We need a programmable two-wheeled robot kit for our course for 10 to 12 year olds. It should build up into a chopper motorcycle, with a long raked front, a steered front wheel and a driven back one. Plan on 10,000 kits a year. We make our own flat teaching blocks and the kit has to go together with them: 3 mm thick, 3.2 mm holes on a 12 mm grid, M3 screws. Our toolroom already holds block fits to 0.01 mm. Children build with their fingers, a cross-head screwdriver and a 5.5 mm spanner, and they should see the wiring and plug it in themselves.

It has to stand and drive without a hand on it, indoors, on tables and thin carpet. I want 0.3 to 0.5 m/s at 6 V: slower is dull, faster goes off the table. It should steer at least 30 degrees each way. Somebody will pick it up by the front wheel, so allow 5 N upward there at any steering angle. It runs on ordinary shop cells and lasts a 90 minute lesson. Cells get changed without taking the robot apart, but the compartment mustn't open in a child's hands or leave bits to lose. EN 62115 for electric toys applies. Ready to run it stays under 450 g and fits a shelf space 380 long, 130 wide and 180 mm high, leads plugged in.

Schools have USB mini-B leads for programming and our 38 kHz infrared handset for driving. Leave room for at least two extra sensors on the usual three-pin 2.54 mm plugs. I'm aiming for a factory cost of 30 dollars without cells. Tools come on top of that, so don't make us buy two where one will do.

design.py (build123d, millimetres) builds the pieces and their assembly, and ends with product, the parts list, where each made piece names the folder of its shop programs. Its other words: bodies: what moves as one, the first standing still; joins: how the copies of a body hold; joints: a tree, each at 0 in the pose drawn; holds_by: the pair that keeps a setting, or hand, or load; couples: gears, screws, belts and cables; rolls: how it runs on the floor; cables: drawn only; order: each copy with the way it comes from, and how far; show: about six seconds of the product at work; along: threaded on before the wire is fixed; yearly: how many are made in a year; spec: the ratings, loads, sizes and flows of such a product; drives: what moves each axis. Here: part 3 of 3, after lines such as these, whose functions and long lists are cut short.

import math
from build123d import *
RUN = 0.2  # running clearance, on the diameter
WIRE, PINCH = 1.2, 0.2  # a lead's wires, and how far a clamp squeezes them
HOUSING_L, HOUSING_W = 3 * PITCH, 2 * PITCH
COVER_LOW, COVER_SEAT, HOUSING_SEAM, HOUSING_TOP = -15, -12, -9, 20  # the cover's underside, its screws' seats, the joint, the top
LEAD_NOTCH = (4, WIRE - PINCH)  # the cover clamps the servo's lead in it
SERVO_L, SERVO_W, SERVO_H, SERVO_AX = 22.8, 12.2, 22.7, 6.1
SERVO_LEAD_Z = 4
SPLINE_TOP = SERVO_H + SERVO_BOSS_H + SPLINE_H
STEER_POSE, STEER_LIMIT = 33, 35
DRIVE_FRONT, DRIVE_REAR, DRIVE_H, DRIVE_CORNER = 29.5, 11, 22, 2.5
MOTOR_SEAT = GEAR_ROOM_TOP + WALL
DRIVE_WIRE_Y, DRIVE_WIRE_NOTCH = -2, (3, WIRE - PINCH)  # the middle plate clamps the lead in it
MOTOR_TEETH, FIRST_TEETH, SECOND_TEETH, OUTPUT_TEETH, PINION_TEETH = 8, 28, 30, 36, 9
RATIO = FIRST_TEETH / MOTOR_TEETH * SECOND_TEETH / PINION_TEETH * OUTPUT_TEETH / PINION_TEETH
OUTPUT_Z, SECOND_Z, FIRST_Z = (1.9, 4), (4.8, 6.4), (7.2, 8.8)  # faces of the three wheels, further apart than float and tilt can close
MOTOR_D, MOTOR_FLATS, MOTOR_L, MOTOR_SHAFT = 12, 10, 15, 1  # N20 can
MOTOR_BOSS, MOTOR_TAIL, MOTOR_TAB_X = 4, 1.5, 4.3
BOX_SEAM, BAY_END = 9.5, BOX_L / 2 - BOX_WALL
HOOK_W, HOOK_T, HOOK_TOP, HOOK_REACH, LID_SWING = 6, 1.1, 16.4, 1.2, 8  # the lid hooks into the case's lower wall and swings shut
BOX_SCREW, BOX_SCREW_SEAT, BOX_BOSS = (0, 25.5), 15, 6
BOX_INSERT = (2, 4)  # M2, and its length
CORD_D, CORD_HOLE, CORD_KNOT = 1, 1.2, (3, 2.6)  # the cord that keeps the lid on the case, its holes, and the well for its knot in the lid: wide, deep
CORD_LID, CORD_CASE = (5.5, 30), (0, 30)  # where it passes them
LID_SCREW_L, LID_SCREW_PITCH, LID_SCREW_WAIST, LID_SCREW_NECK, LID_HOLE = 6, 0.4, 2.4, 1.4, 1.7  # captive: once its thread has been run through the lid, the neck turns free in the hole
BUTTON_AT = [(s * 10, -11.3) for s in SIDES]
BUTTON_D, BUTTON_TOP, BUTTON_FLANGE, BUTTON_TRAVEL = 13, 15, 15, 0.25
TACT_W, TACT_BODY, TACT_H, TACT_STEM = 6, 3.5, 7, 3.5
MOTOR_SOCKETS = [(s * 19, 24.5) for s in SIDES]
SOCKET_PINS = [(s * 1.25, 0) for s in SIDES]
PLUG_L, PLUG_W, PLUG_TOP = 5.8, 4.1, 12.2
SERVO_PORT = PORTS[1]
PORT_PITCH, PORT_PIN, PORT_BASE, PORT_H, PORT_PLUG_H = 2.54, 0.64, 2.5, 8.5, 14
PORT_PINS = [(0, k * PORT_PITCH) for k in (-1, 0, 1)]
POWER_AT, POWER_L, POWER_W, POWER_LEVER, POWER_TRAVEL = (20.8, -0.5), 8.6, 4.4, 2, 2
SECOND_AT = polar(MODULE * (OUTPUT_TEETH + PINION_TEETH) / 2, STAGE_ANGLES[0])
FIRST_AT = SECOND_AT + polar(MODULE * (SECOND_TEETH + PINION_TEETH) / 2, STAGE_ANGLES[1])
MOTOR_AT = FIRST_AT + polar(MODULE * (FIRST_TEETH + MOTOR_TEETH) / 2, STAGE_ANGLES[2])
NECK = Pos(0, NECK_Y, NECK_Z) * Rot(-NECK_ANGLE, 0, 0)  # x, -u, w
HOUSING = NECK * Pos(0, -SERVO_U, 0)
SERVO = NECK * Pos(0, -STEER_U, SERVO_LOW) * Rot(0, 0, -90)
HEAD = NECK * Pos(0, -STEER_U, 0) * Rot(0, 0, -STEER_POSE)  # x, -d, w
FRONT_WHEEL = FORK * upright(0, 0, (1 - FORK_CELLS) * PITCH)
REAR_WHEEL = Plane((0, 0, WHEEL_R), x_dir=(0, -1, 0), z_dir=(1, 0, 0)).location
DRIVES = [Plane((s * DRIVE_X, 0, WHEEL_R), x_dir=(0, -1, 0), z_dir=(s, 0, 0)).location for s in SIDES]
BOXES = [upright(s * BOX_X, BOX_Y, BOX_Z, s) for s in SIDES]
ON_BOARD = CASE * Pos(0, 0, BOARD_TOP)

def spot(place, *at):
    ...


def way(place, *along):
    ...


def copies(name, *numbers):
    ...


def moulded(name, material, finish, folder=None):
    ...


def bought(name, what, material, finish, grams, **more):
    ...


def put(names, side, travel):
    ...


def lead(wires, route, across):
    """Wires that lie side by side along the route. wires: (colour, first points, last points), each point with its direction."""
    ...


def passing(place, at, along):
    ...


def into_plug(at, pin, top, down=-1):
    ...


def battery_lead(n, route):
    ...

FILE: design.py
def motor_lead(n, route):
    drive, at, tab_z = DRIVES[n], MOTOR_SOCKETS[n], MOTOR_SEAT + MOTOR_L + MOTOR_TAIL / 2
    notch = lambda s: passing(drive, (-DRIVE_REAR, DRIVE_WIRE_Y + s * WIRE * 0.55, MOTOR_SEAT + DRIVE_WIRE_NOTCH[1] / 2), (1, 0, 0))
    inside = {1: [passing(drive, (0, 5, 21), (0.6, 0, 0.8)), passing(drive, (MOTOR_AT.X - MOTOR_TAB_X - 0.2, MOTOR_AT.Y, tab_z), (1, 0, 0))],
              -1: [passing(drive, (2, -5.5, 17), (1, 0, 0.5)), passing(drive, (18, -5.5, 24.5), (1, 0, 0.25)), passing(drive, (23, -0.8, tab_z - 0.3), (0, 1, 0.1)),
                   passing(drive, (MOTOR_AT.X + MOTOR_TAB_X + 0.2, MOTOR_AT.Y, tab_z), (-1, 0, 0))]}
    wires = [(colour, into_plug(at, pin, PLUG_TOP, 1), [notch(s), *inside[s]]) for colour, s, pin in zip(("#d42a40", "black"), (1, -1), SOCKET_PINS)]
    return lead(wires, [spot(ON_BOARD, *at, PLUG_TOP), *route, notch(0)[0]], (1, 0, 0))


def servo_lead(route):
    notch = lambda x: passing(HOUSING, (x, HOUSING_L / 2, HOUSING_SEAM + LEAD_NOTCH[1] / 2), (0, -1, 0))
    wires = [(colour, into_plug(SERVO_PORT, pin, PORT_BASE + PORT_PLUG_H, 1), [notch(k * WIRE), passing(SERVO, (SERVO_AX - SERVO_L + WIRE, k * WIRE, SERVO_LEAD_Z), (1, 0, 0))])
             for colour, k, pin in zip(("white", "#d42a40", "black"), (-1, 0, 1), PORT_PINS)]
    return lead(wires, [spot(ON_BOARD, *SERVO_PORT, PORT_BASE + PORT_PLUG_H), *route, notch(0)[0]], (0, 1, 0))


def lid_cord(n):
    """From the well in the lid to the back of the case, folded in the room under the wires; its two knots are not drawn"""
    folds = [(CORD_LID[0], 17, 0, -1), (5.5, 10.2, 0, -1), (4.1, 8.8, -1, 0), (-4.1, 8.8, -1, 0), (-5.5, 7.4, 0, -1), (-4.1, 6, 1, 0),
             (4.1, 6, 1, 0), (5.5, 4.6, 0, -1), (4.1, 3.2, -1, 0), (1.5, 3.2, -1, 0), (CORD_CASE[0], 1.7, 0, -1), (CORD_CASE[0], -1, 0, -1)]
    return {"d": CORD_D, "finish": "white plastic",
            "through": [["frame", *passing(BOXES[n], (x, CORD_CASE[1], z), (along_x, 0, along_z))] for x, z, along_x, along_z in folds]}


def gearmotor_steps(n):
    out, pair = way(DRIVES[n - 1], 0, 0, 1), (2 * n - 1, 2 * n)
    back = [-v for v in out]
    return [{"group": f"motor {n}", "steps": [
                {"put": [f"Motor-{n}", f"Motor shaft-{n}"]}, put(f"Capacitor-{n}", out, 5), put(f"Middle plate-{n}", back, 8), put(f"Motor pinion-{n}", back, 6)]},
            {"group": f"gearmotor {n}", "steps": [
                {"put": [f"Gear case-{n}"]}, put(copies("Gear pin", *pair), out, 12), put(f"Output gear-{n}", out, 12), put(f"Second gear-{n}", out, 12),
                put(f"First gear-{n}", out, 12), put(f"@motor {n}", out, 30), put(f"Motor case-{n}", out, 26), put(copies("Drive screw", *pair), out, 30)]}]


def battery_steps(n):
    """The box is closed on the robot, as it is after a change of cells."""
    box, out = BOXES[n - 1], OUTWARD[n]
    return [{"group": f"battery box {n}", "steps": [
                {"put": [f"Battery case-{n}"]}, put(f"Box insert-{n}", out, 8), put([f"{part} contact-{n}" for part in ("Bridge", "Plus", "Minus")], out, 16),
                put(f"Strain relief-{n}", out, 16)]},
            put(f"@battery box {n}", out, 10), *[put(cell, out, 18) for cell in copies("Cell", 2 * n - 1, 2 * n)],
            {"put": [f"Battery lid-{n}"], "turn": {"at": spot(box, 0, -BAY_END, HOOK_TOP), "axis": way(box, 1, 0, 0), "angle": LID_SWING},
             "path": [way(box, 0, HOOK_REACH + RUN, 0), way(box, 0, 0, 10)]},
            {**put(f"Lid screw-{n}", out, 10), "lead": LID_SCREW_PITCH, "at": spot(box, *BOX_SCREW, BOX_SCREW_SEAT)}]


WHITE, YELLOW, BLUE, GREY, BLACK = "#f4eef0 plastic", "#fbb040 plastic", "#2f7bcc plastic", "#4d4548 plastic", "#1c1b1e plastic"
SERVO_UNIT = "hobby servo micro 13 g without ears, metal gears, 0.18 N m"
MOTOR_UNIT = "small brushed DC motor N20, knurled shaft, 6 V, 9000 rpm, 0.002 N m and 0.6 A stall"
TACT_UNIT = "push switch for boards, 6 mm square, 7 high, leads clipped, 1.6 N, 50 mA"
POWER_UNIT = "right-angle slide switch OS102011MA1Q, leads clipped, 0.1 A"
MOTOR_RPM, MOTOR_STALL, GEAR_YIELD, SERVO_STALL = 9000, 0.002, 0.73, 0.18
WHEEL_STALL = round(MOTOR_STALL * RATIO * GEAR_YIELD, 3)
RIGHT, LEFT, ABOVE, BELOW = [-1, 0, 0], [1, 0, 0], [0, 0, 1], [0, 0, -1]
OUTWARD = {1: RIGHT, 2: LEFT}
ALONG_AXIS, AGAINST_AXIS = way(NECK, 0, 0, 1), way(NECK, 0, 0, -1)
HEAD_FRONT, HEAD_BACK = way(HEAD, 0, -1, 0), way(HEAD, 0, 1, 0)
HEAD_OUT = {1: way(HEAD, -1, 0, 0), 2: way(HEAD, 1, 0, 0)}
NAMED_SIDES = {1: "right", 2: "left"}
GUSSETS = {1: "Neck gusset-1", 2: "Left neck gusset-1"}
ON_THE_BOARD = ["USB socket-1", "Receiver-1", *copies("Port", 1, 2, 3, 4), *copies("Battery socket"), *copies("Motor socket")]
STAGES = [("second gear", "Second gear", SECOND_AT), ("first gear", "First gear", FIRST_AT), ("rotor", "Motor pinion", MOTOR_AT)]

product = {
    "name": "2 chopper motorcycle",
    "yearly": 10000,
    "pieces": {
        **{k: v for name in ("Side plate", "Top plate", "Neck plate", "Neck gusset", "Left neck gusset", "Cheek", "Motor plate", "Hub half", "Battery case", "Battery lid",
                             "Controller top", "Controller base") for k, v in moulded(name, "ABS", WHITE).items()},
        **{k: v for name in ("Foot", "Head plate", "Head bracket", "Fork bracket", "Grip") for k, v in moulded(name, "ABS", YELLOW).items()},
        **{k: v for name in ("Beam", "Bent beam", "Fork beam") for k, v in moulded(name, "ABS", BLUE).items()},
        **{k: v for name in ("Cross block", "Rear adapter", "Side adapter", "Foot adapter", "Neck adapter") for k, v in moulded(name, "ABS", GREY).items()},
        **{k: v for name in ("Servo housing", "Servo cover", "Gear case", "Middle plate", "Motor case") for k, v in moulded(name, "ABS", BLACK).items()},
        **{k: v for name in ("Horn", "Front axle", "Rear axle", "Long bush", "Short bush") for k, v in moulded(name, "acetal (POM)", BLACK).items()},
        **{k: v for name in ("Motor pinion", "Second gear") for k, v in moulded(name, "acetal (POM)", "white plastic").items()},
        **{k: v for name in ("First gear", "Output gear") for k, v in moulded(name, "PA6", "#e8dfc4 plastic").items()},
        **moulded("Button", "ABS", "#f4703c plastic"),
        **moulded("Tyre", "TPE", "#2e2c33 rubber"),
        **moulded("Collar", "TPE", "#8e8896 rubber"),
        **moulded("Strain relief", "TPE", "black rubber"),
        "Board": {"folder": "board", "material": "FR4", "finish": "#1f6b3a plastic"},
        **bought("Servo case", SERVO_UNIT, "pa6, glass-filled", BLACK, 12.7),
        **bought("Servo output", SERVO_UNIT, "brass", "brass", 0.7),
        **bought("Motor", MOTOR_UNIT, "steel", "zinc steel", 5.5),
        **bought("Motor shaft", MOTOR_UNIT, "steel", "steel", 0.04),
        **bought("Capacitor", "ceramic capacitor 100 nF 50 V", "ceramic", "#d9a441 plastic", 0.1),
        "Cell": {"bought": "CELL AA", "grams": 23},
        **bought("Bridge contact", "AA battery contact, double, spring and dome", "spring steel", "nickel", 0.9, flexible=True),
        **bought("Plus contact", "AA battery contact, dome, with solder tab", "spring steel", "nickel", 0.4),
        **bought("Minus contact", "AA battery contact, spring, with solder tab", "spring steel", "nickel", 0.5, flexible=True),
        **bought("Tact switch", TACT_UNIT, "pa6", BLACK, 0.25),
        **bought("Tact stem", TACT_UNIT, "pom", "grey plastic", 0.05),
        **bought("Power switch", POWER_UNIT, "zinc steel", "zinc steel", 0.4),
        **bought("Power lever", POWER_UNIT, "pom", BLACK, 0.04),
        **bought("USB socket", "USB mini-B socket, surface mount", "steel", "nickel", 0.6),
        **bought("Receiver", "infrared receiver TSOP38238, 38 kHz", "epoxy", BLACK, 0.3),
        **bought("Port", "pin header 1x3, 2.54 mm pitch, straight", "pa6", BLACK, 0.2),
        **bought("Battery socket", "JST XH header, 2 poles, 3 A", "pa6", "#e01e2d plastic", 0.3),
        **bought("Motor socket", "JST XH header, 2 poles, 3 A", "pa6", "white plastic", 0.3),
        **bought("Battery plug", "JST XH plug, 2 poles, 3 A", "pa6", "#e01e2d plastic", 0.3),
        **bought("Motor plug", "JST XH plug, 2 poles, 3 A", "pa6", "white plastic", 0.3),
        **bought("Servo plug", "servo lead plug 1x3, 2.54 mm pitch, 3 A", "pa6", BLACK, 0.4),
        "Gear pin": {"bought": "ISO2338 1.5x10"},
        "Horn insert": {"bought": "INSERT M3x5"},
        "Box insert": {"bought": "INSERT M2x4"},
        **bought("Lid screw", "captive pan head screw M2x6, necked shank, cross recess", "steel", "nickel", 0.25,
                 threads=[{"male": True, "d": BOX_INSERT[0], "pitch": LID_SCREW_PITCH, "from": [0, 0, -LID_SCREW_WAIST], "to": [0, 0, -LID_SCREW_L]}]),
        **{name: {"bought": size, "finish": "blackened steel"} for name, size in {
            **{f"{place} {part}": size for place in ("Body", "Head", "Bracket", "Fork") for part, size in (("screw", "ISO7045 M3x10"), ("nut", "ISO10511 M3"))},
            "Horn screw": "ISO7045 M3x10", "Cover screw": "TAPPING 1.9x9.5", "Case screw": "TAPPING 1.9x9.5", "Drive screw": "TAPPING 2.2x9.5"}.items()},
    },
    "bodies": {
        "frame": ["Cross block-1"],
        "head": ["Servo output-1", "Horn-1", "Horn insert-1", "Head bracket-1", "Horn screw-1", "Beam-3", "Head plate-1",
                 *[c for name in ("Grip", "Head screw", "Head nut", "Fork bracket", "Bracket screw", "Bracket nut", "Fork beam", "Fork screw", "Fork nut") for c in copies(name)]],
        # The four bushes are loose spacers on the axle, and are counted with the wheel
        "front wheel": ["Front axle-1", "Tyre-1", *copies("Hub half"), *copies("Long bush"), *copies("Short bush"), *copies("Collar")],
        "rear wheel": ["Rear axle-1", "Tyre-2", *copies("Hub half", 3, 4), *copies("Output gear")],
        **{f"{side} {stage}": [f"{piece}-{n}"] + [f"Motor shaft-{n}"] * (stage == "rotor") for n, side in NAMED_SIDES.items() for stage, piece, _ in STAGES},
        **{f"{side} button": [f"Button-{n}", f"Tact stem-{n}"] for n, side in NAMED_SIDES.items()},
        "power lever": ["Power lever-1"],
    },
    "joins": [
        *[[a, b, "press"] for a, b in [
            ("Cross block-1", "Top plate-1"), ("Rear adapter-1", "Top plate-1"), ("Controller base-1", "Top plate-1"),
            ("Servo output-1", "Horn-1"), ("Horn-1", "Head bracket-1"), ("Head bracket-1", "Beam-3"),
            ("Horn insert-1", "Horn-1"), *[(piece, f"{plate}-{n}") for n, piece in GUSSETS.items() for plate in ("Side plate", "Neck plate")],
            *[(nut, "Cross block-1") for nut in copies("Body nut", 1, 2, 3, 4)],
            ("Hub half-1", "Hub half-2"), ("Hub half-3", "Hub half-4"), ("Servo plug-1", "Port-2")]],
        *[[f"{a}-{n}", f"{b}-{n}", "press"] for n in (1, 2) for a, b in [
            ("Side adapter", "Side plate"), ("Side adapter", "Beam"), ("Side adapter", "Motor plate"), ("Side adapter", "Motor case"),
            ("Foot adapter", "Neck plate"), ("Foot adapter", "Foot"), ("Neck adapter", "Neck plate"), ("Neck adapter", "Cheek"),
            ("Battery case", "Beam"), ("Battery case", "Bent beam"), ("Box insert", "Battery case"), ("Motor shaft", "Motor pinion"),
            *[(f"{part} contact", "Battery case") for part in ("Bridge", "Plus", "Minus")],
            ("Battery plug", "Battery socket"), ("Motor plug", "Motor socket")]],
        *[[one, f"{b}-{n}", "press"] for n in (1, 2) for one, b in [
            ("Rear adapter-1", "Side plate"), ("Rear adapter-1", "Bent beam"), ("Servo housing-1", "Cheek"), ("Beam-3", "Grip"), ("Front axle-1", "Hub half"), ("Front axle-1", "Collar"),
            ("Rear axle-1", "Output gear"), ("Tyre-1", "Hub half")]],
        *[[one, half, "press"] for half in copies("Hub half", 3, 4) for one in ("Rear axle-1", "Tyre-2")],
        *[[f"Gear pin-{k}", f"Gear case-{(k + 1) // 2}", "press"] for k in (1, 2, 3, 4)],
        *[[f"Button-{n}", f"Tact stem-{n}", "rests"] for n in (1, 2)],
        *[[f"Capacitor-{n}", f"Motor-{n}", "solder"] for n in (1, 2)],
        *[[part, "Board-1", "solder"] for part in ON_THE_BOARD + copies("Tact switch") + ["Power switch-1"]],
    ],

    "joints": [
        {"name": "rear wheel", "type": "hinge", "on": "frame", "moves": "rear wheel", "at": spot(REAR_WHEEL), "axis": LEFT},
        # The program limits the steering; the servo itself turns 90 degrees each way.
        {"name": "steering", "type": "hinge", "on": "frame", "moves": "head", "at": spot(SERVO, 0, 0, SPLINE_TOP), "axis": ALONG_AXIS,
         "range": [STEER_POSE - STEER_LIMIT, STEER_POSE + STEER_LIMIT]},
        {"name": "front wheel", "type": "hinge", "on": "head", "moves": "front wheel", "at": spot(FRONT_WHEEL), "axis": HEAD_OUT[2]},
        *[{"name": f"{side} {stage}", "type": "hinge", "on": "frame", "moves": f"{side} {stage}", "at": spot(DRIVES[n - 1], at.X, at.Y, FIRST_Z[0]), "axis": LEFT}
          for n, side in NAMED_SIDES.items() for stage, _, at in STAGES],
        # A button keeps no setting: its switch's own spring lifts it again
        *[{"name": f"{side} button", "type": "slide", "on": "frame", "moves": f"{side} button", "at": spot(ON_BOARD, *BUTTON_AT[n - 1], TACT_H), "axis": BELOW,
           "range": [0, BUTTON_TRAVEL], "holds_by": [f"Tact switch-{n}", f"Tact stem-{n}"]} for n, side in NAMED_SIDES.items()],
        {"name": "power", "type": "slide", "on": "frame", "moves": "power lever", "at": spot(ON_BOARD, *POWER_AT, POWER_W / 2), "axis": [0, 1, 0],
         "range": [0, POWER_TRAVEL], "holds_by": ["Power switch-1", "Power lever-1"]},
    ],
    "couples": [couple for n, side in NAMED_SIDES.items() for couple in (
        {"follows": f"{side} second gear", "drive": "rear wheel", "ratio": -OUTPUT_TEETH / PINION_TEETH, "between": [f"Second gear-{n}", f"Output gear-{n}"]},
        {"follows": f"{side} first gear", "drive": f"{side} second gear", "ratio": -SECOND_TEETH / PINION_TEETH, "between": [f"First gear-{n}", f"Second gear-{n}"]},
        {"follows": f"{side} rotor", "drive": f"{side} first gear", "ratio": -FIRST_TEETH / MOTOR_TEETH, "between": [f"Motor pinion-{n}", f"First gear-{n}"]})],
    "drives": [
        *[{"joint": "rear wheel", "by": [f"Motor-{n}", f"Motor shaft-{n}"], "rated": round(WHEEL_STALL / 4, 3), "peak": WHEEL_STALL,
           "speed": round(6 * MOTOR_RPM / RATIO)} for n in (1, 2)],
        {"joint": "steering", "by": ["Servo case-1", "Servo output-1"], "rated": SERVO_STALL / 3, "peak": SERVO_STALL, "speed": 600},
    ],
    "rolls": {"along": [0, -1, 0], "wheels": [["front wheel", "Tyre-1"], ["rear wheel", "Tyre-2"]], "driven_by": "rear wheel"},
    # VM, 6 V behind the resettable fuse (holds 2 A), the reverse-polarity transistor and the power switch's transistor: the TB6612FNG (1.2 A a bridge) and VP. The power switch cuts all drives.
    # VP, 6 V behind a resettable fuse that holds 0.35 A and trips at 0.7 A: all four ports alike.
    # 3.3 V, 30 mA, from the regulator: controller chip, USB serial chip, receiver, buttons and lamp.
    # Right and left battery lead: J1, J2. Servo (0.25 A running, 1 A stall at 6 V): J6, pulses from PB1.
    # Right and left motor (0.15 A running, 0.6 A stall): bridges B and A, J3, J4, each through a resettable fuse that holds 0.2 A and trips at 0.4 A.
    "cables": [
        *battery_lead(0, [(-44, 29, 111), (-37, 28, 112), (-28, 33, 103), (-17, 52, 100), (-12, 73, 103), (-12, 81, 109), (-9, 76, 116), (-7, 64, 106), (-6.5, 49, 93), (-6.5, 29, 83)]),
        *battery_lead(1, [(46, 37, 116), (46, 37, 134), (48, 30, 151), (50, 21, 155), (52, 12, 145), (50, 13, 126), (42, 24, 116), (26, 43, 113), (17, 48, 104), (10, 48, 91), (7, 31, 83)]),
        *motor_lead(0, [(-19, 26, 84), (-20, 38, 97), (-22, 53, 106), (-26, 71, 106), (-32, 85, 95), (-36, 87, 76), (-36, 82, 45), (-33, 72, 18), (-29, 59, 8), (-26, 44, 6), (-22, 24, 17)]),
        *motor_lead(1, [(19, 30, 82), (17, 55, 94), (14, 73, 101), (10, 81, 93), (8, 74, 75), (9, 62, 53), (16, 45, 32), (21, 26, 24)]),
        *servo_lead([(18, -11, 88), (6, -1, 94), (-12, 1, 92), (-28, 0, 83), (-39, -7, 67), (-43, -16, 51), (-42, -26, 42), (-35, -32, 44), (-27, -39, 54), (-17, -51, 58),
                     (-9, -60, 54), (-7, -61, 42), (-6, -66, 34), (-5, -73, 36), (-2, -77, 45)]),
        lid_cord(0), lid_cord(1),  # nylon cords, not leads: they keep the battery lids on their cases
    ],
    "order": [
        *gearmotor_steps(1), *gearmotor_steps(2),
        {"group": "rear wheel", "steps": [{"put": ["Tyre-2"]}, put("Hub half-3", RIGHT, 20), put("Hub half-4", LEFT, 20)]},
        {"group": "drive", "steps": [{"put": ["@gearmotor 1"]}, put("Rear axle-1", LEFT, 12), put("@rear wheel", LEFT, 32), put("@gearmotor 2", LEFT, 12)]},
        {"group": "board", "steps": [{"put": ["Board-1"]}, put(ON_THE_BOARD, ABOVE, 6), put(["Power switch-1", "Power lever-1"], ABOVE, 6),
                                     *[put([f"Tact switch-{n}", f"Tact stem-{n}"], ABOVE, 6) for n in (1, 2)], put(copies("Button"), ABOVE, 6)]},
        {"group": "controller", "steps": [{"put": ["Controller base-1"]}, put("@board", ABOVE, 8), put("Controller top-1", ABOVE, 16), put(copies("Case screw", 1, 2, 3), BELOW, 16)]},
        {"group": "horn", "steps": [{"put": ["Horn-1"]}, put("Horn insert-1", ALONG_AXIS, 8), put(["Servo case-1", "Servo output-1"], AGAINST_AXIS, 6)]},
        {"group": "servo", "steps": [{"put": ["Servo housing-1"]}, put("@horn", AGAINST_AXIS, 45),
                                     put("Servo cover-1", AGAINST_AXIS, 8), put(copies("Cover screw", 1, 2, 3, 4), AGAINST_AXIS, 14),
                                     *[put(f"{part}-{n}", OUTWARD[n], 6) for part in ("Cheek", "Neck adapter") for n in (1, 2)]]},
        {"group": "front wheel", "steps": [{"put": ["Tyre-1"]}, *[put(f"Hub half-{n}", HEAD_OUT[n], 20) for n in (1, 2)], put("Front axle-1", HEAD_OUT[2], 45),
                                           *[put(f"{part}-{n}", HEAD_OUT[n], 30) for part in ("Long bush", "Fork beam", "Short bush", "Collar") for n in (1, 2)]]},
        {"group": "head", "steps": [{"put": ["Head plate-1"]}, put("Head bracket-1", HEAD_BACK, 5), put(copies("Head nut"), AGAINST_AXIS, 25), put(copies("Head screw"), HEAD_FRONT, 12),
                                    put(copies("Fork bracket"), HEAD_FRONT, 20), put(copies("Bracket screw"), HEAD_BACK, 14), put(copies("Bracket nut"), HEAD_FRONT, 6),
                                    put("@front wheel", AGAINST_AXIS, 20),
                                    *[step for n in (1, 2) for step in (put(f"Fork nut-{n}", HEAD_BACK, 10), put(f"Fork screw-{n}", HEAD_OUT[n], 12))]]},
        {"group": "handlebar", "steps": [{"put": ["Beam-3"]}, put(copies("Grip"), AGAINST_AXIS, 6)]},
        {"put": ["Cross block-1"]},
        put(copies("Body nut", 1, 2, 3, 4), BELOW, 12),
        put("Side plate-1", RIGHT, 6),
        put(copies("Body screw"), RIGHT, 10),
        put("Rear adapter-1", LEFT, 6),
        put("Side plate-2", LEFT, 6),
        put(copies("Body screw", 3, 4), LEFT, 10),
        put("Top plate-1", ABOVE, 6),
        *[put(f"Side adapter-{n}", OUTWARD[n], 6) for n in (1, 2)],
        put(copies("Motor plate"), BELOW, 8),
        put("@drive", BELOW, 40),
        *[put(piece, OUTWARD[n], 6) for n, piece in GUSSETS.items()],
        put("Neck plate-1", RIGHT, 6),
        put("@servo", LEFT, 55),
        put("Neck plate-2", LEFT, 6),
        *[put(f"Foot adapter-{n}", OUTWARD[n], 6) for n in (1, 2)],
        *[put(f"Foot-{n}", OUTWARD[n], 6) for n in (1, 2)],
        put("@head", ALONG_AXIS, 12),
        put("@handlebar", ALONG_AXIS, 8),
        put("Horn screw-1", ALONG_AXIS, 14),
        put("@controller", ABOVE, 6),
        *[step for n in (1, 2) for step in (put(f"Bent beam-{n}", OUTWARD[n], 10), put(f"Beam-{n}", OUTWARD[n], 10), *battery_steps(n))],
        put([*copies("Battery plug"), *copies("Motor plug"), "Servo plug-1"], ABOVE, 10),
    ],
    "show": [
        {"move": {"power": POWER_TRAVEL}, "seconds": 0.3},
        {"move": {"right button": BUTTON_TRAVEL, "steering": STEER_POSE}, "seconds": 0.7},
        {"move": {"right button": 0, "rear wheel": 540}, "seconds": 1.3},
        {"move": {"steering": 2 * STEER_POSE, "rear wheel": 900}, "seconds": 1.2},
        {"move": {"steering": 0, "rear wheel": 1440}, "seconds": 1.6},
        {"move": {"steering": STEER_POSE, "rear wheel": 1800}, "seconds": 1},
    ],
    "spec": {"grams": 390, "volts": 6, "loads": [{"on": "Front axle-1", "newtons": 5, "way": ABOVE, "at": spot(FRONT_WHEEL)}]},
}
